Electrical fitters who build power distribution units, rack feed boxes, generators and machines need a flanged locking power receptacle for their panels. It is the supply side of a 30 A three-phase connection, so its user must not be able to touch live metal from the front. The plug must enter one way only, make ground first, lock with a clockwise turn and stay in when someone pulls the cord.

The fitter connects the wires behind the panel with an ordinary screwdriver. The wired body then goes through a round hole from the front and is screwed down. When the wires are released, nothing may drop into the cabinet. The receptacle serves indoors in dry rooms.

This is a mid-priced professional product. Cost matters, but not ahead of a sound connection.

| Item | Target or limit |
|---|---|
| Volume | 50,000 a year |
| Rating | 30 A, 120/208 V wye, four poles and ground |
| Plug | NEMA L21-30: four curved blades about 1.8 mm thick on a 25.4 mm circle; 4.8 mm centre ground pin, the longest |
| Panel | 57.2 mm hole; three #8 screws on a 67.8 mm circle |
| Flange | within 90 mm diameter |
| Depth behind panel face | 70 mm at most |
| Mass with flange screws | 180 g at most |
| Wire | 16 to 8 AWG stranded copper, insulation to 5.5 mm |
| Terminal tightening | 2 N m |
| Pull on locked cord | 180 N |
| Touch from the front | no live metal to a 12 mm finger |
| Withstand between poles and to ground | 2,000 V |
| Temperature rise at 30 A | 30 °C at most |
| Ambient | -40 to 75 °C |
| Standards | NEMA WD 6, UL 498 |

---

### What the loads come to

Three loads shape the receptacle.

- **Cord pull.** 180 N is 45 N on each blade, 90 N on each of two body screws and 60 N on each flange screw.
- **Terminal torque.** 2 N m on a #10-32 screw gives 2 / (0.2 × 0.00483) ≈ 2,070 N. That force must stay in metal, because plastic creeps.
- **Current.** 30 A must pass through springs that also have to flex.

Depths below run back from the flange's front. Angles run anticlockwise, seen from the front.

### Getting five wires through a 57.2 mm hole

The wires are already on when the body goes through the panel, so the direction in which they leave decides the layout.

| Choice | Option | Result |
|---|---|---|
| Wire direction | Out sideways, screws facing back | A 5.5 mm wire bent to an inside radius of its own diameter stands 11 mm off the body. With three wires on one side and two on the other, the hole leaves about 27 mm between them, but two 13 mm clamps and three 1.6 mm walls need 31 mm. Rejected. |
| | **Straight in from behind, screws driven from the side** | Everything stays inside a 56.6 mm sleeve. |
| Housing | Flange, sleeve and contact pockets in one moulding | Slides for the screwdriver openings would have to shut off against the pocket cores. Rejected. |
| | **Carrier inside a separate casing** | The carrier pulls straight; the casing's slides meet a plain round core. |
| Line contact | One strip folded into a clip | At rest the contact points are only 0.3 mm apart, so no tool fits between them to overbend. Rejected. |
| | **Two leaves, formed apart and riveted** | Each has free room in its die. |

A clear retainer closes the rear. It separates the terminals and guides the wires. Its towers end 60 mm behind the panel face.

### Taking the plug and holding it

The face has four slots 2.6 mm wide; one has an inward key, so the plug enters one way. Collars round the slots reach to 6 mm depth. When the plug turns clockwise, the widened blade ends pass behind 11° of collar at each slot. That is 2.4 mm of a 1.8 mm blade, so 45 N bears at about 10 MPa.

The pull then runs through two blind nuts in the face, two long #6-32 screws and the casing's floor to the flange.

Each blade parts two leaves of 1 mm brass by about 1.5 mm. I estimate 18 N a leaf. The outer leaf is 10.4 mm wide and sees 18 × 19.4 / (10.4 × 1² / 6) ≈ 200 MPa at the plate's edge, against a yield of about 360 MPa for half-hard brass. At 75 + 30 = 105 °C, though, brass slowly loses spring force. What remains must be worked out; if it is too little, the leaves need a copper alloy that relaxes less. Friction resists turning back with about 8 × 18 N × 0.3 × 12.7 mm ≈ 0.55 N m, and from 16° on a dimple on the outer leaf drops behind the shortest blade's end. The other three blades clear theirs only at 23 to 26°. A blade that rides on the dimple is pressed with about 23 N, which gives 23 × 16.7 / (10.4 × 1² / 6) ≈ 220 MPa.

The plates float by 0.15 mm a side in their seats, and that play grows toward the leaf tips. The flares therefore reach at least 1.1 mm past the slots' edges, so a blade lands on a slope and not on an end.

The neutral's inner leaf stands 16° aside, because the key would sweep into a straight one.

The ground pin enters a split bell mouth and is gripped by four dimples on two leaves. The ground dimples lie at 10.6 mm depth, but a blade may touch a flare from 7.0 mm. By its dimples alone, ground leads only if the pin is over 3.6 mm longer than the blades. If the standard's sheet shows less, the ground contact must come forward.

### Clamping 16 to 8 AWG with one terminal

The wire lies beside the screw, between a brass plate and a steel clamp. The clamp opens to 3.9 mm over the plate's ridges, enough for 8 AWG, which is about 3.7 mm over its strands. A screw held square and loaded on one side only would carry 2,070 N × 4.6 mm ≈ 9.5 N m of bending, over 1,000 MPa in a 4.3 mm shank. So two pegs on the plate prop the clamp's other side, and a ball under the screw's head lets screw and clamp rock together.

Half the force goes to the wire and half to the pegs. The clamp then bends at about 1,035 × (4.6 − 1.5) / (8.2 × 2² / 6) ≈ 590 MPa beside its thread. Brass would yield there, so it is case-hardened steel.

A 7 mm channel, in the carrier for the four line screws and in the retainer for the ground's, holds back the screw's 8.6 mm collar, and the screw's hollow point is rolled over behind the clamp. Nothing can fall out. The channel admits an ordinary 5.5 × 1 mm screwdriver to the screw's 1.2 mm slot.

### Materials and tooling at 50,000 a year

This volume pays for moulds, progressive dies and heading tools.

| Piece (count) | Material | Process and what it asks |
|---|---|---|
| Casing (1) | PA6 V0 | Moulded; 0.6° draft, two side slides for five windows |
| Carrier (1) | PA6 V0 | Moulded, straight pull; pockets open to the rear, gate on a flat clear of the casing |
| Retainer (1) | clear PC V0 | Moulded; drafted towers, no steady load |
| Binding plates (5) | brass C260, 2 mm; neutral's tinned | Progressive die; embossed ridges, half-sheared pegs |
| Outer and inner springs (4 + 4) | brass C260, 1 mm | Progressive dies; bend radius of one thickness or more |
| Ground contact (1) | brass C260, 0.8 mm | Progressive die; coined folds |
| Clamps (5) | steel DC01 | Pierced, tapped, blanked, case hardened, nickel plated |
| Terminal screws (5) | brass C260; neutral's tinned, ground's green | Cold headed, thread rolled |
| Sleeve nuts (2) | steel C10C | Headed, knurled, drilled, tapped, zinc plated |
| Label (1) | PET film | Die cut |

Nylon takes the two mouldings that the body screws load. Polycarbonate can crack under steady stress, so it goes only where there is none. Its clearness lets the fitter see the insulation in its tower.

Bought parts are ten 2 mm brass rivets and two #6-32 × 1-3/4 pan head screws with locking patches.

### Putting it together

1. Press the nuts into the carrier.
2. Rivet the contacts to their plates. Fit clamps and screws, then roll the points over.
3. Lay the carrier face down and drop in the five terminals.
4. Fit the retainer, then slide the casing over. Its rib passes the retainer one way round only.
5. Drive the body screws from behind to 0.3 N m.
6. Test with a gauge plug and at high voltage, then wrap the label.

### Check against the brief

| Target | Verdict |
|---|---|
| 50,000 a year | Met: every made piece comes from a mould, die or header |
| 30 A, four poles and ground | Met in layout: five separate paths. The ground leaves have 2 × 6.8 × 0.8 = 10.9 mm², or 2.8 A/mm²; an inner spring has 4.6 mm² at its dimple for 15 A, or 3.3 A/mm² |
| Plug fit, locking, ground first | To be tested with a gauge plug |
| Panel | Met: 56.6 mm sleeve, 4.4 mm holes on 67.8 mm; the hole's edge must be broken to clear the 0.5 mm fillet at the sleeve's root |
| Flange 90 mm | Met: 77.7 mm |
| Depth 70 mm | Met: 60 mm |
| Mass 180 g | Met by estimate: 159 g with flange screws |
| Wire | Met for size: 3.9 mm opening, 5.8 mm tower bore. Grip on 16 AWG to be tested |
| 2 N m | To be tested; the clamp is the most stressed piece, and the case depth that keeps its soft core from yielding must be worked out first |
| 180 N pull | Not met by estimate. In the flange, 60 N × 5.6 mm over a strip 15.6 × 2 mm gives about 32 MPa; in the lugs under the body screws, 90 N × 5.1 mm over 10 × 2.5 mm gives up to 44 MPa. Damp nylon yields at about 40 MPa, and lower when hot, so flange and lugs must be thickened first |
| Finger | Met: live metal lies 6.9 mm behind the face, and every opening that leads to it is under 7 mm wide |
| 2,000 V | To be tested |
| 30 °C rise | To be tested |
| -40 to 75 °C | To be tested, nylon in the cold above all |
| Dry rooms indoors | Met: no water seal is called for, and the steel pieces are plated |
| NEMA WD 6, UL 498 | To be tested; slot arcs, key and lock depth must be checked against the standard's sheet before tooling |
| Cost | Not costed |

These weak spots stay open:

- The windows bare live screws from 34.5 mm behind the panel face, so the rear must lie in an enclosure. The buyer has yet to confirm that every panel has one.
- The body screws' preload, 0.3 / (0.2 × 0.0035) ≈ 430 N, puts 33 MPa on the nylon under each nut's head. It will relax, hence the locking patches. The force left after heat must be worked out, and the heads widened if the joint goes slack.
- Insulation thicker than the tower's bore stays outside, and that wire needs a longer strip.
- The plastic flange does not bond the panel, which needs its own ground wire; the buyer must be asked to provide it.

design.py (build123d, millimetres) builds the pieces and their assembly, and ends with product, the parts list, where each made piece names the folder of its shop programs. Its other words: bodies: what moves as one, the first standing still; joins: how the copies of a body hold; joints: a tree, each at 0 in the pose drawn; flexible: thin and springy; stops: copies that meet at the end of a range; couples: gears, screws, belts and cables; order: each copy with the way it comes from, and how far; show: about six seconds of the product at work; stands: false if it is held, hung or bolted down; mounted: what a wall, door or bench holds; set: formed after fitting; part_of: the larger machine; in_place: wound, tied or threaded where it sits; limbs: a latch, tab or flap that bends as part of its piece; yearly: how many are made in a year; spec: the ratings, loads, sizes and flows of such a product; tools: tool points with their payload.

FILE: design.py
"""Flanged locking outlet, NEMA L21-30R: 30 A, 3-phase wye 120/208 V, four poles and ground."""
from math import cos, radians, sin, sqrt, tan

from build123d import *

# Depths run back from the flange's front; angles run anticlockwise, seen from the front.

DRAFT, CORE_DRAFT, PLAY, ROOT_R, FIELD_DEEP = 0.6, 1, 0.2, 0.5, 0.2
SLOPE, CORE_SLOPE = tan(radians(DRAFT)), tan(radians(CORE_DRAFT))

# Casing; it passes a panel hole of 57.2 and takes three #8 screws
FLANGE_D, FLANGE_T, FLANGE_EDGE = 77.7, 2, 1
SLEEVE_D, BORE_D, BORE_EDGE, CASING_L, REAR_EDGE = 56.6, 53.2, 1.5, 57, 0.8
MOUNT_PCD, MOUNT_D, MOUNT_ANGLE, PAD_D, PAD_H = 67.8, 4.4, 103, 7.8, 0.2
NAME_FIELD = (33, 37, 21, 67)  # inner and outer radius, first and last angle
WINDOW_ANGLES, WINDOW_FRONT, FLOOR = (29, 60), 36.5, 51.2
GROOVE_D, GROOVE_AT, GROOVE_FRONT = 3.2, 27.9, 40
FLOOR_T, OPENING_D, LUG_D, BODY_HOLE, GROUND_WINDOW = 2.5, 45.6, 10, 3.9, 8.4
LABEL_FRONT, LABEL_T, LABEL_WRAP = 17, 0.1, 340  # front edge, thickness, and degrees round the sleeve
CASING_T = (SLEEVE_D - BORE_D) / 2

# Carrier. NEMA WD 6 L21-30R face, for four blades of 1.8 on a circle of 25.4 round a pin of 4.8, with room for a turn of 25 degrees
FACE_D, FACE, FACE_EDGE = 50.8, -0.5, 0.8
DISH_D, DISH_DEEP, HUB_D, PIN_HOLE, PIN_MOUTH = 30, 0.6, 12.2, 5.6, 6.4
SLOT_IN, SLOT_OUT, MOUTH_DEPTH, MOUTH_ANGLE = 11.4, 14, 0.7, 20
SLOTS = {"W": (16, 80), "Z": (122, 173), "Y": (213, 253), "X": (297, 351)}
KEY_L, KEY_W, KEY_ANGLE = 3.8, 2.9, 45
FIELD_RING, RATING_FIELD, MARK_FIELD = (17.6, 23.4), (112, 246), (293, 309)
BODY_SCREW_R, COUNTERBORE_D, NUT_SEAT = 21, 7.3, 3.8
FACE_BACK, LOCK_DEPTH, LIP, LANDS = 2.3, 6, 1.4, (11, 6)  # degrees of wall past a slot's ends; the blade hooks behind the first
ROOM_R, WALL_R, BOSS_D, BOSS_HOLE, KEYWAY_W = 23.4, 24.8, 8.6, 4, 4.8
DIVIDERS = ((355, 10.8), (100, 10.8), (180, 24.5), (267, 18))  # angle and reach; the neutral's two stop short of the blades' path
RIB_T, STOP_R, STOP_END = 1.8, 17.3, 9.5
GUIDE_SIDE, GUIDE_R, GUIDE_KNEE, GUIDE_ROOT, GUIDE_PLAY = 6, 14.1, 16.5, 4.5, 0.15
STEP_DEPTH, STEP_PLAY = 12, 0.25  # behind this step the carrier fills the casing's bore
GATE_R = 25.6  # the gate lies on a flat behind the step, 0.85 clear of the casing's bore
TUBE_D, SOCKET_D, SOCKET_FRONT = 16.2, 13.2, 3.2

# Terminals, for 16 to 8 AWG. The wire lies on two ridges at one side of the screw, and two pegs prop the clamp at the other
POLES, GROUND_ANGLE = {"W": 45, "X": 315, "Y": 225, "Z": 135}, 180
SCREW_DEPTH, PLATE_R, PLATE_W, PLATE_END = 43, 22.2, 15, 51
PLATE_T, PLATE_FRONT, PLATE_HOLE, PLATE_NOSE, CORNER, GROUND_PLATE_R = 2, 29.8, 6.2, 4.5, 1.5, 7
RIDGE_L, RIDGE_W, RIDGE_H, RIDGE_SIDE, RIDGE_AT = 2.2, 2, 0.3, -4.6, 4.5
PEG_D, PEG_H, PEG_SIDE, PEG_AT = 2.4, 1.2, 4.6, 3.5
CLAMP_W, CLAMP_T, WIRE_GAP = 13, 2, 4.2
RIVET_D, RIVET_HOLE, RIVET_HEAD_D, RIVET_HEAD_H, RIVET_DEPTH, RIVET_PITCH = 2, 2.1, 3.5, 1.2, 32.8, 4.4
CLAMP_OPEN = PLATE_T + WIRE_GAP  # from the plate's outer face
GUIDE_END, POCKET_END = SCREW_DEPTH - CLAMP_W / 2 - PLAY, SCREW_DEPTH + CLAMP_W / 2 + PLAY

# Terminal screw: #10-32 UNF. Its head sits in the plate's hole on a ball, so that screw and clamp rock together, unbent, on the pegs:
# from -4 to 9 degrees, which leaves from 0.4 to 2.5 over the ridges for the pressed wire
THREAD_D, THREAD_PITCH, BLANK_D, THREAD_AT, BALL_R = 4.83, 0.794, 4.3, 2.6, 4
POINT_D, POINT_BORE, TIP_D, TIP_H = 3.9, 2.9, 5.4, 0.5  # a hollow point, rolled over behind the clamp
COLLAR_D, COLLAR_AT, COLLAR_TOP, CROWN_D, CROWN_EDGE, HEAD_H, END_PLAY = 8.6, 0.8, 1.6, 6.6, 1, 3.4, 0.7
DRIVE_SLOT, SLOT_DEEP, DRIVE_SQUARE, DRIVE_DEEP = 1.2, 1.3, 2.9, 2.5
BALL_AT = sqrt(BALL_R ** 2 - (PLATE_HOLE / 2) ** 2)
TIP_AT = CLAMP_OPEN + CLAMP_T
POINT_L = TIP_H * (TIP_D ** 2 - POINT_BORE ** 2) / (POINT_D ** 2 - POINT_BORE ** 2)

# Line contacts: two separate leaves of half-hard strip, riveted to a floating plate; a blade parts them by 1.5, and each presses with 18 N.
# Their flares reach behind the slot's edges, so that a blade lands on a slope wherever the plate floats
LEAF_T, TAB_W, TAB_END, FLARE_R, DIMPLE_BACK = 1, 10.4, 35.8, 1.6, 2.4
OUTER_TAB, OUTER_RUN, OUTER_LEAN, OUTER_L, OUTER_FLARE = 8, 1.8, 5.5, 14.4, (55, 1.6)  # a flare's angle and length
INNER_TAB, INNER_RUN, INNER_LEAN, INNER_L, INNER_FLARE = 6.8, 6, 8, 15.6, (60, 1.6)
INNER_W, INNER_TIP_W, SHOULDER_R, DIMPLE_H = 8, 4, 12.4, 0.6
DETENT_SIDE, DETENT_H = 3.15, 0.8  # the outer leaf's dimple drops behind its blade as the plug locks
NEUTRAL_TURN = -16  # the neutral's inner leaf stands clear of the path of the blade's key

# Ground contact: a channel riveted to its plate; behind a split bell mouth, its two leaves give 0.6 each and grip the pin on four dimples
STRIP_T = 0.8
WEB_W, WEB_L, WEB_TAIL, GROUND_LEAN, GROUND_LEAF_L, KNEE_BEND, NECK_L = 8.2, 7, 2.4, 7.4, 17.4, 21, 0.5
GRIP_SIDE, GRIP_H, GRIP_BACK = 1.7, 0.65, 1.9
JAW_R, JAW_CURL, JAW_FLAT, JAW_L, SEAM = 1.8, 110, 2, 3.3, 0.6
WEB_R = GROUND_PLATE_R - PLATE_T
GROUND_W = 2 * (WEB_R - 2 * STRIP_T)

# Retainer
LENGTH, CAP_T, RIM_D, WALL, CHANNEL_W, LEAD_IN = 62.5, 1.2, 50.8, 1.6, 7, 1
POCKET_R, ROCK_ROOM = 21.8, 1.7  # room at the pegs' side of each clamp
WIRE_SIDE, WIRE_HOLE, TOWER_D = -4.3, 4, 8.4
FUNNEL_D, FUNNEL_L = 5.8, 2  # a tower takes the wire's insulation down to a short funnel, just behind the clamp

# Sleeve nut, and its screw: ASME B18.6.3 pan head, #6-32 x 1-3/4, driven to 0.3 N m
NUT_HEAD_D, NUT_HEAD_H = 7, 1.2
NUT_NECK_D, NUT_NECK_L, NUT_GRIP, NUT_D, NUT_L = 5.7, 3, 0.03, 5.3, 12
NUT_TAP_DRILL, NUT_DRILLED, NUT_TAPPED = 2.7, 10, 8.3
BODY_THREAD, BODY_SCREW_L, PAN_D, PAN_H, CROSS = 3.5, 44.45, 6.9, 2.5, (4, 0.8, 1.8)
NUT_END = NUT_SEAT + NUT_L + PLAY

BELOW = (Align.CENTER, Align.CENTER, Align.MAX)
ABOVE = (Align.CENTER, Align.CENTER, Align.MIN)
OUTWARD = (Align.MIN, Align.CENTER)
BODY_SCREWS = [(0, BODY_SCREW_R), (0, -BODY_SCREW_R)]
POLE_PLACES = [Rot(Z=angle) for angle in POLES.values()]
# Each terminal: its angle, and the radius of its plate's outer face
TERMINALS = [*[(angle, PLATE_R) for angle in POLES.values()], (GROUND_ANGLE, GROUND_PLATE_R)]
WIRES = [Rot(Z=angle) * Pos(r - PLATE_T - WIRE_GAP / 2, WIRE_SIDE) for angle, r in TERMINALS]
RIVETS = [Pos(side * RIVET_PITCH / 2, SCREW_DEPTH - RIVET_DEPTH) for side in (-1, 1)]


def at(depth):
    """The plane across the axis at that depth."""
    return Plane.XY.offset(-depth)


def radial(angle, r):
    """The plane across a terminal screw at radius r: x along the rim, y to the front, z outward."""
    return Plane(polar(r, angle) - (0, 0, SCREW_DEPTH), x_dir=polar(1, angle + 90), z_dir=polar(1, angle))


def polar(r, angle):
    return Vector(r * cos(radians(angle)), r * sin(radians(angle)))


def sleeve_r(depth):
    return SLEEVE_D / 2 - (depth - FLANGE_T) * SLOPE


def bore_r(depth):
    return BORE_D / 2 - depth * SLOPE


def carrier_r(depth):
    return bore_r(STEP_DEPTH) - STEP_PLAY - (depth - STEP_DEPTH) * CORE_SLOPE


def pin(d, front, rear, slope=SLOPE):
    """A round boss or hole between two depths, of diameter d at its front and drafted from there."""
    long = rear - front
    return Solid.make_cone(d / 2 - long * slope, d / 2, long, at(rear)) if slope else Solid.make_cylinder(d / 2, long, at(rear))


def sector(inner, outer, first, last):
    """A piece of a ring."""
    with BuildSketch(mode=Mode.PRIVATE) as ring:
        with BuildLine():
            a = CenterArc((0, 0), inner, first, last - first)
            b = CenterArc((0, 0), outer, first, last - first)
            Line(a @ 0, b @ 0)
            Line(a @ 1, b @ 1)
        make_face()
    return ring.sketch


def bent(start, heading, thickness, *steps):
    """The section of a bent strip from its middle line; a step is a flat length or (angle, inside radius)."""
    with BuildSketch(mode=Mode.PRIVATE) as section:
        with BuildLine():
            point, way = Vector(start), polar(1, heading)
            for step in steps:
                if isinstance(step, tuple):
                    edge = JernArc(point, way, step[1] + thickness / 2, step[0])
                else:
                    edge = Line(point, point + way * step)
                point, way = edge @ 1, edge % 1
        trace(line_width=thickness)
    return section.sketch


def emboss(shape, place, thickness):
    """Raises the shape from a sheet's face, and sinks it into the back."""
    return (place * shape, Mode.ADD), (place * Pos(Z=-thickness) * shape, Mode.SUBTRACT)


def dimple(height, thickness):
    with BuildPart(mode=Mode.PRIVATE) as form:
        Cone(thickness / 2 + height, thickness / 2, height, align=ABOVE)
        fillet(form.edges().sort_by(Axis.Z)[-1], thickness / 2)
    return form.part


def ridge():
    with BuildPart(mode=Mode.PRIVATE) as form:
        with BuildSketch():
            Rectangle(RIDGE_L + 2 * RIDGE_H, RIDGE_W + 2 * RIDGE_H)
        extrude(amount=RIDGE_H, taper=45)
    return form.part


def windows():
    """The screwdriver's openings, one at each terminal; their walls let two side cores draw along x."""
    low, high = (polar(sleeve_r(FLOOR), angle) for angle in WINDOW_ANGLES)
    top, far = high + polar(CASING_T, POLES["W"]), FLANGE_D / 2
    with BuildPart(mode=Mode.PRIVATE) as openings:
        with BuildSketch(at(WINDOW_FRONT)):
            Polygon((high.X, low.Y), (far, low.Y), (far, top.Y), top, high - polar(2 * CASING_T, POLES["W"]), align=None)
            mirror(about=Plane.XZ)
            mirror(about=Plane.YZ)
            with Locations(Rot(Z=GROUND_ANGLE) * Pos(ROOM_R, 0)):
                Rectangle(far - ROOM_R, GROUND_WINDOW, align=OUTWARD)  # the ground's window
        extrude(amount=WINDOW_FRONT - FLOOR)
    return openings.part


def make_casing():
    rear = FLOOR + FLOOR_T
    with BuildPart() as casing:
        with BuildSketch(Plane.XZ) as wall:
            Polygon((BORE_D / 2, 0), (bore_r(FLOOR), -FLOOR), (0, -FLOOR), (0, -rear), (bore_r(FLOOR), -rear),
                    (bore_r(FLOOR) + PLAY / 2, -CASING_L), (sleeve_r(CASING_L), -CASING_L), (SLEEVE_D / 2, -FLANGE_T),
                    (FLANGE_D / 2, -FLANGE_T), (FLANGE_D / 2, 0), align=None)
            for corner, radius in (((BORE_D / 2, 0), BORE_EDGE), ((FLANGE_D / 2, 0), FLANGE_EDGE),
                                   ((sleeve_r(CASING_L), -CASING_L), REAR_EDGE), ((SLEEVE_D / 2, -FLANGE_T), ROOT_R),
                                   ((bore_r(FLOOR), -FLOOR), ROOT_R), ((bore_r(FLOOR), -rear), ROOT_R)):
                fillet(wall.vertices().sort_by_distance(corner)[0], radius)
        revolve(axis=Axis.Z)
        # Groove, and the rib behind it, which keys the casing to carrier and retainer
        with BuildSketch(at(rear)):
            with Locations((GROOVE_AT, 0)):
                Circle(GROOVE_D / 2 + CASING_T)
            Circle(sleeve_r(CASING_L) - REAR_EDGE, mode=Mode.INTERSECT)
        rib = casing.pending_faces[0]
        extrude(amount=rear - GROOVE_FRONT + CASING_T, taper=DRAFT)
        extrude(rib, amount=rear - CASING_L, taper=DRAFT)
        with BuildSketch(at(CASING_L)):
            with Locations((GROOVE_AT, 0)):
                Circle(GROOVE_D / 2)
        extrude(amount=CASING_L - GROOVE_FRONT, taper=DRAFT, mode=Mode.SUBTRACT)
        # Floor: open for the retainer, with two lugs for the body screws
        with BuildSketch(at(FLOOR)):
            Circle(OPENING_D / 2)
            with Locations(*WIRES):
                Circle(TOWER_D / 2 + PLAY)
            with Locations(*BODY_SCREWS):
                Circle(LUG_D / 2, mode=Mode.SUBTRACT)
                Circle(BODY_HOLE / 2)
        extrude(amount=-FLOOR_T, mode=Mode.SUBTRACT)
        add(windows(), mode=Mode.SUBTRACT)
        # Flange: name field, and three holes in low pads
        with BuildSketch():
            add(sector(*NAME_FIELD))
        extrude(amount=-FIELD_DEEP, mode=Mode.SUBTRACT)
        with PolarLocations(MOUNT_PCD / 2, 3, MOUNT_ANGLE):
            Cone(PAD_D / 2, PAD_D / 2 - PAD_H, PAD_H, align=ABOVE)
            Cylinder(MOUNT_D / 2, 4 * FLANGE_T, mode=Mode.SUBTRACT)
    return casing.part


def slots():
    """The four blade slots; the neutral's has the key."""
    with BuildSketch(mode=Mode.PRIVATE) as face:
        for first, last in SLOTS.values():
            add(sector(SLOT_IN, SLOT_OUT, first, last))
        with Locations(key_place()):
            Rectangle(KEY_L, KEY_W, align=Align.MAX)
    return face.sketch


def key_place():
    return Location(polar(SLOT_OUT, SLOTS["W"][1]), KEY_ANGLE)


def plate_seats(terminals):
    with BuildSketch(mode=Mode.PRIVATE) as seats:
        with Locations(*[Rot(Z=angle) * Pos(r - PLATE_T / 2, 0) for angle, r in terminals]):
            Rectangle(PLATE_T + 2 * GUIDE_PLAY, PLATE_W + 2 * GUIDE_PLAY)
    return seats.sketch


def guides():
    """The two walls beside one pole's leaves, thickened where they take its plate's edges."""
    with BuildSketch(mode=Mode.PRIVATE) as walls:
        with Locations((0, GUIDE_SIDE)):
            Polygon((0, 0), (WALL_R, 0), (WALL_R, GUIDE_ROOT), (GUIDE_KNEE, RIB_T), (0, RIB_T), align=None)
        mirror(about=Plane.XZ)
        Circle(GUIDE_R, mode=Mode.SUBTRACT)
        Circle(WALL_R, mode=Mode.INTERSECT)
    return walls.sketch


def make_carrier():
    with BuildPart() as carrier:
        with BuildSketch(Plane.XZ) as blank:
            Polygon((0, -FACE), (0, -SCREW_DEPTH), (carrier_r(SCREW_DEPTH), -SCREW_DEPTH), (carrier_r(STEP_DEPTH), -STEP_DEPTH),
                    (FACE_D / 2 + (STEP_DEPTH - FACE) * SLOPE, -STEP_DEPTH), (FACE_D / 2, -FACE), align=None)
            with Locations(((HUB_D + DISH_D) / 4, -FACE)):
                Trapezoid((DISH_D - HUB_D) / 2, DISH_DEEP, 45, rotation=180, align=(Align.CENTER, Align.MIN), mode=Mode.SUBTRACT)
            fillet(blank.vertices().group_by(Axis.Y)[-1].sort_by(Axis.X)[1:], FACE_EDGE)
        revolve(axis=Axis.Z)
        # A flat over the upper boss leaves room for the gate's vestige
        with BuildSketch(at(STEP_DEPTH)):
            with Locations((0, GATE_R)):
                Rectangle(FACE_D, CASING_T, align=(Align.CENTER, Align.MIN))
        extrude(amount=STEP_DEPTH - SCREW_DEPTH, taper=-DRAFT, mode=Mode.SUBTRACT)
        # Room behind the face
        add(pin(2 * ROOM_R, FACE_BACK, SCREW_DEPTH, -CORE_SLOPE), mode=Mode.SUBTRACT)
        fillet(carrier.faces().sort_by_distance((0, 0, -FACE_BACK))[0].edges(), ROOT_R)
        # A collar round each slot, which the blade hooks behind
        with BuildSketch(at(FACE_BACK)):
            add([sector(SLOT_IN - LIP, SLOT_OUT + LIP, first - LANDS[0], last + LANDS[1]) for first, last in SLOTS.values()])
            with Locations(key_place() * Pos(LIP, LIP)):
                RectangleRounded(2 * KEY_L + LIP, KEY_W + 2 * LIP, LIP, align=Align.MAX)
            Circle(SLOT_OUT + LIP, mode=Mode.INTERSECT)
        extrude(amount=FACE_BACK - LOCK_DEPTH)
        # Ground tube, which also stops the inner leaves; dividers between the poles; a ledge under the ground's plate
        add(pin(TUBE_D, FACE_BACK, PLATE_FRONT))
        for angle, reach in DIVIDERS:
            with BuildSketch(at(FACE_BACK)):
                Rectangle(reach, RIB_T, rotation=angle, align=OUTWARD)
            extrude(amount=FACE_BACK - PLATE_FRONT, taper=DRAFT)
        with BuildSketch(at(SOCKET_FRONT)):
            Circle(SOCKET_D / 2)
            with Locations(Rot(Z=GROUND_ANGLE) * Pos(WEB_R, 0)):
                Rectangle(SOCKET_D, RIB_T, align=OUTWARD, mode=Mode.SUBTRACT)
        extrude(amount=SOCKET_FRONT - PLATE_FRONT, taper=-DRAFT, mode=Mode.SUBTRACT)
        # At each pole, a rib stops the outer leaf and rises to a ledge under the plate
        for inner, end in ((STOP_R, STOP_END), (PLATE_R - PLATE_T + PLAY, PLATE_FRONT)):
            with BuildSketch(at(FACE_BACK)):
                with Locations(*POLE_PLACES), Locations((inner, 0)):
                    Rectangle(WALL_R - inner, RIB_T, align=OUTWARD)
            extrude(amount=FACE_BACK - end, taper=DRAFT)
        # Two guides hold the plate in notches; their inner edges keep the plug from tilting
        with BuildSketch(at(FACE_BACK)):
            with Locations(*POLE_PLACES):
                add(guides())
        extrude(amount=FACE_BACK - GUIDE_END, taper=DRAFT)
        with BuildSketch(at(PLATE_FRONT)):
            add(plate_seats(TERMINALS[:4]))
        extrude(amount=PLATE_FRONT - GUIDE_END, taper=-DRAFT, mode=Mode.SUBTRACT)
        # Keyway for the casing's rib; seats that trap the screws' collars; notches for the screwdriver
        with BuildSketch(at(GROOVE_FRONT - CASING_T - PLAY)):
            Rectangle(FACE_D, KEYWAY_W, align=OUTWARD)
        extrude(amount=-SCREW_DEPTH, taper=-DRAFT, mode=Mode.SUBTRACT)
        for angle, r in TERMINALS:
            with Locations(radial(angle, r)):
                Cylinder(COLLAR_D / 2 + 2 * PLAY, COLLAR_TOP + END_PLAY, align=ABOVE, mode=Mode.SUBTRACT)
                Cylinder(CHANNEL_W / 2, FACE_D, align=ABOVE, mode=Mode.SUBTRACT)
        # Bosses for the body screws; they bear on the casing's floor
        with BuildSketch(at(FACE_BACK)):
            with PolarLocations(BODY_SCREW_R, 2, 90):
                Rectangle(WALL_R - BODY_SCREW_R, BOSS_D + 2 * PLAY, align=OUTWARD)
        extrude(amount=FACE_BACK - SCREW_DEPTH, taper=DRAFT)
        with Locations(*BODY_SCREWS):
            add(pin(BOSS_D, FACE_BACK, FLOOR))
            add(pin(COUNTERBORE_D, FACE, NUT_SEAT, CORE_SLOPE), mode=Mode.SUBTRACT)
            add(pin(NUT_NECK_D - NUT_GRIP, NUT_SEAT, NUT_END), mode=Mode.SUBTRACT)
            add(pin(BOSS_HOLE, NUT_END, FLOOR, -SLOPE), mode=Mode.SUBTRACT)
        # Face: blade slots, ground hole, and the fields for rating and approval marks
        with BuildSketch(at(LOCK_DEPTH)):
            add(slots())
        extrude(amount=LOCK_DEPTH - FACE, taper=-DRAFT, mode=Mode.SUBTRACT)
        with BuildSketch(at(MOUTH_DEPTH)):
            add(slots())
        extrude(amount=MOUTH_DEPTH - FACE, taper=-MOUTH_ANGLE, mode=Mode.SUBTRACT)
        with Locations(at(FACE)):
            CounterSinkHole(PIN_HOLE / 2, PIN_MOUTH / 2, SOCKET_FRONT - FACE, 90)
        with BuildSketch(at(FACE)):
            add([sector(*FIELD_RING, *RATING_FIELD), sector(*FIELD_RING, *MARK_FIELD)])
            with Locations(*[polar(sum(FIELD_RING) / 2, angle) for angle in (*RATING_FIELD, MARK_FIELD[0])]):
                Circle((FIELD_RING[1] - FIELD_RING[0]) / 2)
        extrude(amount=-FIELD_DEEP, mode=Mode.SUBTRACT)
    return carrier.part


def line_pockets(wall):
    """The rooms of the four line terminals, grown by a wall; each stands back from the channels between the poles."""
    apex, side, rock = sqrt(2) * (CHANNEL_W / 2 + WALL - wall), PLATE_W / 2 + GUIDE_PLAY + wall, CLAMP_W / 2 + ROCK_ROOM + wall
    step, end = PLATE_R - PLATE_T - PEG_H + wall, POCKET_R + WALL - wall
    with BuildSketch(mode=Mode.PRIVATE) as rooms:
        with Locations(*POLE_PLACES):
            Polygon((apex, 0), (apex + side, -side), (end, -side), (end, side), (step, side), (step, rock), (apex + rock, rock), align=None)
    return rooms.sketch

def ground_pocket(wall):
    """The room of the ground terminal, grown by a wall: for its clamp, its plate and its screw's collar."""
    step = WEB_R - PEG_H
    with BuildSketch(mode=Mode.PRIVATE) as room:
        for inner, outer, width in ((-CHANNEL_W / 2, step, CLAMP_W + 2 * ROCK_ROOM), (step, GROUND_PLATE_R + GUIDE_PLAY, PLATE_W + 2 * GUIDE_PLAY),
                                    (step, GROUND_PLATE_R + COLLAR_TOP + END_PLAY, COLLAR_D + 4 * PLAY)):
            with Locations(Rot(Z=GROUND_ANGLE) * Pos(inner - wall, 0)):
                Rectangle(outer - inner + 2 * wall, width + 2 * wall, align=OUTWARD)
    return room.sketch


def make_retainer():
    tower_h = LENGTH + FACE - FLOOR
    pockets = ((line_pockets, GUIDE_END + PLAY), (ground_pocket, PLATE_FRONT + PLAY))
    with BuildPart() as retainer:
        # Walls round the terminals, each with a lead-in; the screwdriver's channel to the ground screw
        for pocket, front in pockets:
            extrude(at(POCKET_END) * pocket(WALL), POCKET_END - front, taper=DRAFT)
            extrude(at(POCKET_END) * pocket(0), POCKET_END - front, taper=-DRAFT, mode=Mode.SUBTRACT)
            extrude(at(front + LEAD_IN) * pocket(0), LEAD_IN, taper=-30, mode=Mode.SUBTRACT)
        with BuildSketch(at(POCKET_END)):
            Rectangle(RIM_D, CHANNEL_W, rotation=GROUND_ANGLE, align=OUTWARD)
        extrude(amount=POCKET_END - PLATE_FRONT, taper=-DRAFT, mode=Mode.SUBTRACT)
        # The rim lies on the casing's floor and passes its rib one way round only; slots take the plates' ends
        with BuildSketch(at(FLOOR)):
            Circle(RIM_D / 2)
            with Locations((GROOVE_AT, 0)):
                Circle(GROOVE_D / 2 + CASING_T + PLAY, mode=Mode.SUBTRACT)
            add(plate_seats(TERMINALS), mode=Mode.SUBTRACT)
            with Locations(*WIRES):
                Rectangle(WIRE_GAP, WIRE_HOLE + PLAY, mode=Mode.SUBTRACT)
            with Locations(*POLE_PLACES), Locations((PLATE_R, 0)):
                Rectangle(RIM_D, TAB_W, align=OUTWARD, mode=Mode.SUBTRACT)
        extrude(amount=FLOOR - POCKET_END)
        # Cap, notched for the body screws' bosses, with five wire funnels
        add(pin(OPENING_D - 2 * PLAY, FLOOR, FLOOR + CAP_T, 0))
        with Locations(*BODY_SCREWS):
            add(pin(LUG_D + 2 * PLAY, POCKET_END, FLOOR + CAP_T, 0), mode=Mode.SUBTRACT)
        with Locations(*WIRES):
            add(pin(TOWER_D, FLOOR, FLOOR + tower_h))
            add(pin(FUNNEL_D, FLOOR + FUNNEL_L, FLOOR + tower_h, -SLOPE), mode=Mode.SUBTRACT)
            add(pin(WIRE_HOLE, FLOOR, FLOOR + FUNNEL_L, (WIRE_HOLE - FUNNEL_D) / 2 / FUNNEL_L), mode=Mode.SUBTRACT)
    return retainer.part


def make_binding_plate():
    """Its outer face lies on z = 0, with the screw's hole at the origin."""
    with BuildPart() as plate:
        with BuildSketch() as outline:
            with Locations((0, SCREW_DEPTH - (PLATE_FRONT + PLATE_END) / 2)):
                Rectangle(PLATE_W, PLATE_END - PLATE_FRONT)
            fillet(outline.vertices().group_by(Axis.Y)[-1], PLATE_NOSE)
            fillet(outline.vertices().group_by(Axis.Y)[0], CORNER)
            Circle(PLATE_HOLE / 2, mode=Mode.SUBTRACT)
            with Locations(*RIVETS):
                Circle(RIVET_HOLE / 2, mode=Mode.SUBTRACT)
        extrude(amount=-PLATE_T)
        for form, side, along in ((ridge(), RIDGE_SIDE, RIDGE_AT), (Solid.make_cylinder(PEG_D / 2, PEG_H), PEG_SIDE, PEG_AT)):
            for y in (along, -along):
                for shape, mode in emboss(form, Location((side, y, -PLATE_T), (180, 0, 0)), PLATE_T):
                    add(shape, mode=mode)
    return plate.part


def rivet_holes(angle, r):
    return [radial(angle, r).location * place * Solid.make_cylinder(RIVET_HOLE / 2, 2 * PLATE_T, at(2 * PLATE_T)) for place in RIVETS]


def upright(heel, lean, side):
    """The root of a leaf's straight part, after the bend that begins at heel; z lies across the strip, toward the blade."""
    centre = Vector(heel.X, 0, heel.Y + 1.5 * LEAF_T)
    return Location(centre, (0, lean, 0)) * Pos(X=-1.5 * LEAF_T) * Rot(Y=90 * side)


# Where each leaf's run inward from its tab begins, in radius and height, and where it ends
OUTER_KNEE = Vector(PLATE_R - PLATE_T - 2 * LEAF_T, OUTER_TAB - TAB_END + 1.5 * LEAF_T)
INNER_KNEE = Vector(PLATE_R - PLATE_T - 3 * LEAF_T, INNER_TAB - TAB_END + 1.5 * LEAF_T)
OUTER_HEEL, INNER_HEEL = OUTER_KNEE - (OUTER_RUN, 0), INNER_KNEE - (INNER_RUN, 0)


def make_outer_leaf():
    """Its tab lies on the plate; it steps inward, and leans on the blade's outside with the crest of its flare."""
    with BuildPart() as leaf:
        with BuildSketch(Plane.XZ):
            add(bent((PLATE_R - PLATE_T - LEAF_T / 2, -TAB_END), 90, LEAF_T, OUTER_TAB, (90, LEAF_T), OUTER_RUN, (OUTER_LEAN - 90, LEAF_T),
                     OUTER_L, (-OUTER_FLARE[0], FLARE_R), OUTER_FLARE[1]))
        extrude(amount=TAB_W / 2, both=True)
        place = upright(OUTER_HEEL, -OUTER_LEAN, -1) * Pos(OUTER_L - DIMPLE_BACK, DETENT_SIDE, LEAF_T / 2)
        for shape, mode in emboss(dimple(DETENT_H, LEAF_T), place, LEAF_T):
            add(shape, mode=mode)
        add(rivet_holes(0, PLATE_R), mode=Mode.SUBTRACT)
    return leaf.part


def make_inner_leaf(turn=0):
    """Its tab lies on the outer leaf's; it passes behind the blade's tip, and leans on the blade's hollow side with a dimple."""
    with BuildPart() as leaf:
        with BuildSketch(Plane.XZ):
            add(bent(INNER_HEEL, 180, LEAF_T, (-90 - INNER_LEAN, LEAF_T), INNER_L, (INNER_FLARE[0], FLARE_R), INNER_FLARE[1]))
        extrude(amount=INNER_W / 2, both=True)
        root = upright(INNER_HEEL, INNER_LEAN, 1)
        with BuildSketch(Plane(root)):
            Polygon((0, INNER_W / 2), (-TAB_END, INNER_W / 2), (-TAB_END, INNER_TIP_W / 2), (-INNER_L, INNER_TIP_W / 2), align=None)
            mirror(about=Plane.XZ)
        extrude(amount=INNER_W, both=True, mode=Mode.SUBTRACT)
        for shape, mode in emboss(dimple(DIMPLE_H, LEAF_T), root * Pos(DIMPLE_BACK - INNER_L, 0, LEAF_T / 2), LEAF_T):
            add(shape, mode=mode)
        add(leaf.part.rotate(Axis.Z, turn), mode=Mode.REPLACE)
        with BuildSketch(at(-INNER_HEEL.Y)):
            Polygon(*inner_run(turn), align=None)
        extrude(amount=LEAF_T / 2, both=True)
        with BuildSketch(Plane.XZ):
            add(bent(INNER_KNEE, 0, LEAF_T, (-90, LEAF_T), INNER_TAB))
        extrude(amount=TAB_W / 2, both=True)
        add(rivet_holes(0, PLATE_R), mode=Mode.SUBTRACT)
    return leaf.part


def inner_run(turn):
    """The corners of the inner leaf's flat run, from its heel round by its tab."""
    first, last = (Vector(INNER_HEEL.X, side * INNER_W / 2).rotate(Axis.Z, turn) for side in (-1, 1))
    shoulder = [Vector(SHOULDER_R, -TAB_W / 2)] if turn else []
    return [first, *shoulder, Vector(INNER_KNEE.X, -TAB_W / 2), Vector(INNER_KNEE.X, TAB_W / 2), last]


def make_ground_contact():
    """The upper half is built about its leaf's middle plane, from the rivets forward, then leaned toward the pin."""
    with BuildPart() as contact:
        with BuildSketch(Plane.YZ):
            add(bent((0, WEB_L + GROUND_LEAF_L), 90, STRIP_T, (-KNEE_BEND, FLARE_R), NECK_L))
        extrude(amount=JAW_FLAT / 2, both=True)
        with BuildSketch(Plane(contact.faces().sort_by(Axis.Z)[-1], x_dir=(1, 0, 0))):
            add(bent((0, 0), 0, STRIP_T, JAW_FLAT / 2, (-JAW_CURL, JAW_R)))
            mirror(about=Plane.YZ)
        extrude(amount=JAW_L)
        with Locations((0, 0, WEB_L)):
            Box(GROUND_W, STRIP_T, GROUND_LEAF_L, align=ABOVE)
        with BuildSketch(at(WEB_TAIL)):
            add(bent((GROUND_W / 2, 0), 180, STRIP_T, GROUND_W, (90, STRIP_T), WEB_W))
        extrude(amount=WEB_TAIL + WEB_L)
        for x in (GRIP_SIDE, -GRIP_SIDE):
            for shape, mode in emboss(dimple(GRIP_H, STRIP_T), Location((x, -STRIP_T / 2, WEB_L + GROUND_LEAF_L - GRIP_BACK), (90, 0, 0)), STRIP_T):
                add(shape, mode=mode)
        add(Location((0, WEB_W / 2 + 1.5 * STRIP_T, -RIVET_DEPTH), (GROUND_LEAN, 0, 0)) * contact.part, mode=Mode.REPLACE)
        split(bisect_by=Plane.ZX)
        mirror(about=Plane.ZX)
        Box(TUBE_D, SEAM, RIVET_DEPTH - WEB_L - GROUND_LEAF_L, align=BELOW, mode=Mode.SUBTRACT)
        add(rivet_holes(GROUND_ANGLE, GROUND_PLATE_R), mode=Mode.SUBTRACT)
    return contact.part


def make_clamp():
    """A square, case-hardened nut plate that fits any way round; z = 0 faces the wire."""
    with BuildPart() as clamp:
        with BuildSketch():
            RectangleRounded(CLAMP_W, CLAMP_W, CORNER)
            Circle(THREAD_D / 2, mode=Mode.SUBTRACT)
        extrude(amount=-CLAMP_T)
    return clamp.part


def make_terminal_screw(rolled=True):
    """The plate's outer face lies on z = 0."""
    with BuildPart() as screw:
        with Locations((0, 0, BALL_AT)):
            Sphere(BALL_R)
        split(bisect_by=at(-COLLAR_AT), keep=Keep.BOTTOM)
        with BuildSketch(Plane.XZ) as outline:
            Polygon((0, -TIP_AT), (THREAD_D / 2, -TIP_AT), (THREAD_D / 2, -THREAD_AT), (BLANK_D / 2, -THREAD_AT), (BLANK_D / 2, COLLAR_AT),
                    (COLLAR_D / 2, COLLAR_AT), (COLLAR_D / 2, COLLAR_TOP), (CROWN_D / 2, COLLAR_TOP), (CROWN_D / 2, HEAD_H), (0, HEAD_H), align=None)
            fillet(outline.vertices().sort_by_distance((CROWN_D / 2, HEAD_H))[0], CROWN_EDGE)
        revolve(axis=Axis.Z)
        with BuildSketch(at(TIP_AT)):
            Circle((TIP_D if rolled else POINT_D) / 2)
            Circle(POINT_BORE / 2, mode=Mode.SUBTRACT)
        extrude(amount=-TIP_H if rolled else -POINT_L)
        with Locations((0, 0, HEAD_H)):
            Box(COLLAR_D, DRIVE_SLOT, SLOT_DEEP, align=BELOW, mode=Mode.SUBTRACT)
            Box(DRIVE_SQUARE, DRIVE_SQUARE, DRIVE_DEEP, align=BELOW, mode=Mode.SUBTRACT)
    return screw.part


def make_sleeve_nut():
    """A blind nut with a plain head."""
    with BuildPart() as nut:
        Cylinder(NUT_HEAD_D / 2, NUT_HEAD_H, align=ABOVE)
        fillet(nut.edges().sort_by(Axis.Z)[-1], NUT_HEAD_H / 2)
        Cylinder(NUT_NECK_D / 2, NUT_NECK_L, align=BELOW)  # knurled; its crests stand 0.15 proud and bite into the nylon
        Cylinder(NUT_D / 2, NUT_L, align=BELOW)
        with Locations((0, 0, -NUT_L)):
            Cylinder(BODY_THREAD / 2, NUT_TAPPED, align=ABOVE, mode=Mode.SUBTRACT)
            Cylinder(NUT_TAP_DRILL / 2, NUT_DRILLED, align=ABOVE, mode=Mode.SUBTRACT)
    return nut.part


LABEL_R = sleeve_r(LABEL_FRONT)


def make_label():
    with BuildPart() as label:
        with BuildSketch():
            add(sector(LABEL_R, LABEL_R + LABEL_T, -LABEL_WRAP / 2, LABEL_WRAP / 2))
        extrude(amount=LABEL_FRONT - WINDOW_FRONT)
    return label.part


def make_body_screw():
    with BuildPart() as screw:
        Cylinder(PAN_D / 2, PAN_H, align=ABOVE)
        fillet(screw.edges().sort_by(Axis.Z)[-1], PAN_H / 2)
        Cylinder(BODY_THREAD / 2, BODY_SCREW_L, align=BELOW)
        with BuildSketch(Plane.XY.offset(PAN_H)):
            Rectangle(*CROSS[:2])
            Rectangle(*CROSS[:2], rotation=90)
        extrude(amount=-CROSS[2], mode=Mode.SUBTRACT)
    return screw.part


def make_rivet(grip):
    with BuildPart() as rivet:
        with BuildSketch(Plane.XZ):
            with BuildLine():
                r = RIVET_HEAD_D / 2
                shank = Polyline((r, 0), (RIVET_D / 2, 0), (RIVET_D / 2, -grip), (r, -grip))
                TangentArc((0, RIVET_HEAD_H), shank @ 0, tangent=(1, 0))
                TangentArc((0, -grip - RIVET_HEAD_H), shank @ 1, tangent=(1, 0))
                Line((0, RIVET_HEAD_H), (0, -grip - RIVET_HEAD_H))
            make_face()
        revolve(axis=Axis.Z)
    return rivet.part


POSE = Location((0, 0, FLANGE_D / 2), (90, 0, 0))
LEAVES = [POSE * place for place in POLE_PLACES]
SCREWS = [POSE * radial(angle, r).location for angle, r in TERMINALS]
CLAMPS = [place * Pos(Z=-CLAMP_OPEN) for place in SCREWS]
LINE_GRIP, GROUND_GRIP = PLATE_T + 2 * LEAF_T, PLATE_T + STRIP_T

if __name__ == "__main__":
    plate, outer, inner = make_binding_plate(), make_outer_leaf(), make_inner_leaf()
    rivet, ground_rivet = make_rivet(LINE_GRIP), make_rivet(GROUND_GRIP)
    clamp, screw, nut, body_screw = make_clamp(), make_terminal_screw(), make_sleeve_nut(), make_body_screw()
    assembly = Compound(children=[
        POSE * make_casing(),  # Casing-1
        POSE * make_carrier(),  # Carrier-1
        POSE * make_retainer(),  # Retainer-1
        SCREWS[0] * plate,  # Neutral plate-1
        *[place * plate for place in SCREWS[1:]],  # Binding plate
        *[place * outer for place in LEAVES],  # Outer contact spring
        LEAVES[0] * make_inner_leaf(NEUTRAL_TURN),  # Neutral contact spring-1
        *[place * inner for place in LEAVES[1:]],  # Inner contact spring
        *[place * hole * rivet for place in SCREWS[:4] for hole in RIVETS],  # Rivet
        POSE * make_ground_contact(),  # Ground contact-1
        *[SCREWS[4] * hole * ground_rivet for hole in RIVETS],  # Ground rivet
        *[place * clamp for place in CLAMPS],  # Clamp
        SCREWS[0] * screw,  # Neutral screw-1
        *[place * screw for place in SCREWS[1:4]],  # Phase screw
        SCREWS[4] * screw,  # Ground screw-1
        *[POSE * Pos(x, y, -NUT_SEAT) * nut for x, y in BODY_SCREWS],  # Sleeve nut
        *[POSE * Location((x, y, -FLOOR - FLOOR_T), (180, 0, 0)) * body_screw for x, y in BODY_SCREWS],  # Body screw
        POSE * Pos(Z=-LABEL_FRONT) * make_label(),  # Label-1
    ])

FRONT, REAR = [0, -1, 0], [0, 1, 0]
NAMES = [*POLES, "G"]
SCREW_COPIES = ["Neutral screw-1", "Phase screw-1", "Phase screw-2", "Phase screw-3", "Ground screw-1"]
PLATE_COPIES = ["Neutral plate-1", *[f"Binding plate-{k + 1}" for k in range(4)]]
OUTER_COPIES = [f"Outer contact spring-{k + 1}" for k in range(4)]
INNER_COPIES = ["Neutral contact spring-1", *[f"Inner contact spring-{k + 1}" for k in range(3)]]
CONTACT_COPIES = [*zip(OUTER_COPIES, INNER_COPIES), ["Ground contact-1"]]
RIVET_COPIES = [*[[f"Rivet-{2 * k + 1}", f"Rivet-{2 * k + 2}"] for k in range(4)], ["Ground rivet-1", "Ground rivet-2"]]
OUT = [Plane(place).z_dir for place in SCREWS]
TRAVEL = WIRE_GAP - PEG_H
SHUT = 360 * TRAVEL / THREAD_PITCH
SCREW_THREAD = [{"male": True, "d": THREAD_D, "pitch": THREAD_PITCH, "from": [0, 0, -THREAD_AT], "to": [0, 0, -TIP_AT]}]
JAW_ROOT = WEB_L - RIVET_DEPTH + STRIP_T


def limb(name, copy, place, box, root, axis, lift):
    """What a plug bends aside, by lift degrees."""
    hinge = Axis(root, axis).located(place)
    return {"name": name, "of": copy, "box": box, "at": hinge.position, "axis": hinge.direction, "range": [0, lift]}


LIMBS = [*[limb(f"{leaf} leaf {name}", copy, place, [[0, -TAB_W, knee.Y - LEAF_T], [PLATE_R, TAB_W, 0]],
                (knee.X + 1.5 * LEAF_T, 0, knee.Y - LEAF_T), (0, side, 0), lift)
           for leaf, copies, knee, side, lift in (("outer", OUTER_COPIES, OUTER_KNEE, 1, 2), ("inner", INNER_COPIES, INNER_KNEE, -1, 3.3))
           for name, copy, place in zip(POLES, copies, LEAVES)],
         *[limb(f"{jaw} jaw", "Ground contact-1", POSE, [[-WEB_R, min(0, side * WEB_W), JAW_ROOT], [WEB_R, max(0, side * WEB_W), 0]],
                (0, side * WEB_W / 2, JAW_ROOT), (-side, 0, 0), 2.5) for jaw, side in (("upper", 1), ("lower", -1))]]


def terminal_steps(k):
    """A terminal is built aside: contacts riveted to the plate's open faces, then clamp and screw, whose point is then rolled over."""
    return [{"put": [PLATE_COPIES[k]]}, *[{"put": [copy], "from": -OUT[k], "travel": 15} for copy in CONTACT_COPIES[k]],
            {"put": RIVET_COPIES[k], "from": OUT[k], "travel": 10},
            {"put": [f"Clamp-{k + 1}"], "from": REAR, "travel": 20}, {"put": [SCREW_COPIES[k]], "from": OUT[k], "travel": 15}]


product = {
    "name": "Flanged locking outlet, NEMA L21-30R",
    "yearly": 50000,
    "part_of": "power distribution unit",
    "stands": False,
    "mounted": ["Casing-1"],
    "pieces": {
        "Casing": {"folder": "casing", "material": "PA6 V0", "finish": "#e6e6dc plastic"},
        "Carrier": {"folder": "carrier", "material": "PA6 V0", "finish": "#e6e6dc plastic"},
        "Retainer": {"folder": "retainer", "material": "PC V0", "finish": "clear"},
        "Binding plate": {"folder": "binding_plate", "material": "brass C260", "finish": "brass"},
        "Neutral plate": {"folder": "binding_plate", "material": "brass C260", "finish": "tin"},
        "Outer contact spring": {"folder": "outer_leaf", "material": "brass C260", "finish": "brass"},
        "Inner contact spring": {"folder": "inner_leaf", "material": "brass C260", "finish": "brass"},
        "Neutral contact spring": {"folder": "neutral_leaf", "material": "brass C260", "finish": "brass"},
        "Ground contact": {"folder": "ground_contact", "material": "brass C260", "finish": "brass"},
        "Clamp": {"folder": "clamp", "material": "steel DC01", "finish": "nickel",
                  "threads": [{"male": False, "d": THREAD_D, "pitch": THREAD_PITCH, "from": [0, 0, 0], "to": [0, 0, -CLAMP_T]}]},
        "Phase screw": {"folder": "terminal_screw", "material": "brass C260", "finish": "brass", "threads": SCREW_THREAD, "set": True},
        "Neutral screw": {"folder": "terminal_screw", "material": "brass C260", "finish": "tin", "threads": SCREW_THREAD, "set": True},
        "Ground screw": {"folder": "terminal_screw", "material": "brass C260", "finish": "green", "threads": SCREW_THREAD, "set": True},
        "Sleeve nut": {"folder": "sleeve_nut", "material": "cold-heading steel C10C", "finish": "zinc steel"},
        "Label": {"folder": "label", "material": "PET", "finish": "white plastic", "flexible": True},
        "Body screw": {"bought": "pan head machine screw #6-32 x 1-3/4, cross recess, nylon locking patch", "material": "steel", "finish": "zinc steel",
                       "threads": [{"male": True, "d": BODY_THREAD, "pitch": THREAD_PITCH, "from": [0, 0, 0], "to": [0, 0, -BODY_SCREW_L]}]},
        "Rivet": {"bought": f"RIVET {RIVET_D}x{LINE_GRIP}", "material": "brass C260", "finish": "brass"},
        "Ground rivet": {"bought": f"RIVET {RIVET_D}x{GROUND_GRIP}", "material": "brass C260", "finish": "brass"},
    },
    "bodies": {"frame": ["Casing-1"],
               **{f"screw {name}": [copy] for name, copy in zip(NAMES, SCREW_COPIES)},
               **{f"clamp {name}": [f"Clamp-{k + 1}"] for k, name in enumerate(NAMES)}},
    "joins": [["Sleeve nut-1", "Carrier-1", "press"], ["Sleeve nut-2", "Carrier-1", "press"], ["Label-1", "Casing-1", "glue"]],
    "joints": [
        *[{"name": f"tighten {name}", "type": "hinge", "on": "frame", "moves": f"screw {name}", "at": place.position, "axis": -out, "range": [0, SHUT]}
          for name, place, out in zip(NAMES, SCREWS, OUT)],
        *[{"name": f"grip {name}", "type": "slide", "on": "frame", "moves": f"clamp {name}", "at": place.position, "axis": out, "range": [0, TRAVEL]}
          for name, place, out in zip(NAMES, CLAMPS, OUT)]],
    "couples": [{"follows": f"grip {name}", "drive": f"tighten {name}", "ratio": THREAD_PITCH / 360, "between": [f"Clamp-{k + 1}", SCREW_COPIES[k]]}
                for k, name in enumerate(NAMES)],
    "stops": [{"joint": f"grip {name}", "at": end, "between": [f"Clamp-{k + 1}", other]}
              for k, name in enumerate(NAMES) for end, other in ((0, SCREW_COPIES[k]), (TRAVEL, PLATE_COPIES[k]))],
    "limbs": LIMBS,
    "order": [
        {"put": ["Carrier-1"]},
        {"put": ["Sleeve nut-1", "Sleeve nut-2"], "from": FRONT, "travel": 20},
        *[step for k, name in enumerate(NAMES) for step in ({"group": f"terminal {name}", "steps": terminal_steps(k)},
                                                            {"put": [f"@terminal {name}"], "from": REAR, "travel": 55})],
        {"put": ["Retainer-1"], "from": REAR, "travel": 25},
        {"put": ["Casing-1"], "from": REAR, "travel": 65},
        {"put": ["Body screw-1", "Body screw-2"], "from": REAR, "travel": 55},
        {"put": ["Label-1"], "in_place": "wound"}],

    "show": [{"move": {f"tighten {name}": SHUT for name in NAMES}, "seconds": 2},
             *[{"move": {part["name"]: part["range"][end] for part in LIMBS if kind in part["name"]}, "seconds": 0.5}
               for kind, end in (("jaw", 1), ("leaf", 1), ("leaf", 0), ("jaw", 0))],
             {"move": {f"tighten {name}": 0 for name in NAMES}, "seconds": 2}],
    "spec": {"size": [FLANGE_D, LENGTH, FLANGE_D], "volts": 208,
             "grams": 159,
             "ip": 20,  # from the front only: the rear windows bare the live screws and must lie in an enclosure
             "watts": 2,  # its own loss, while it passes 10.8 kVA
             "mates": [["Carrier-1", "NEMA L21-30R"], ["Casing-1", f"PCD {MOUNT_PCD}"]],
             "swap": {"pull": FRONT, "grip": "Casing-1", "tools": True, "undo": SCREW_COPIES},  # the flange screws come out first
             "amps": {**{copy: 30 for copy in [*PLATE_COPIES, "Ground contact-1"]},
                      **{copy: 15 for copy in OUTER_COPIES + INNER_COPIES}},  # two leaves share a pole
             "live": {copy: 120 for k in (1, 2, 3) for copy in (PLATE_COPIES[k], *CONTACT_COPIES[k], *RIVET_COPIES[k], SCREW_COPIES[k], f"Clamp-{k + 1}")},
             "work": [{"drive": "tighten X", "by": "hand", "out": "grip X", "travel": TRAVEL, "newtons": 2000}],  # by screwdriver; half goes to the pegs
             "loads": [{"on": "Carrier-1", "newtons": 180, "way": FRONT},  # a pull on the locked plug's cord
                       {"joint": "tighten X", "newton_metres": 2}]},
}
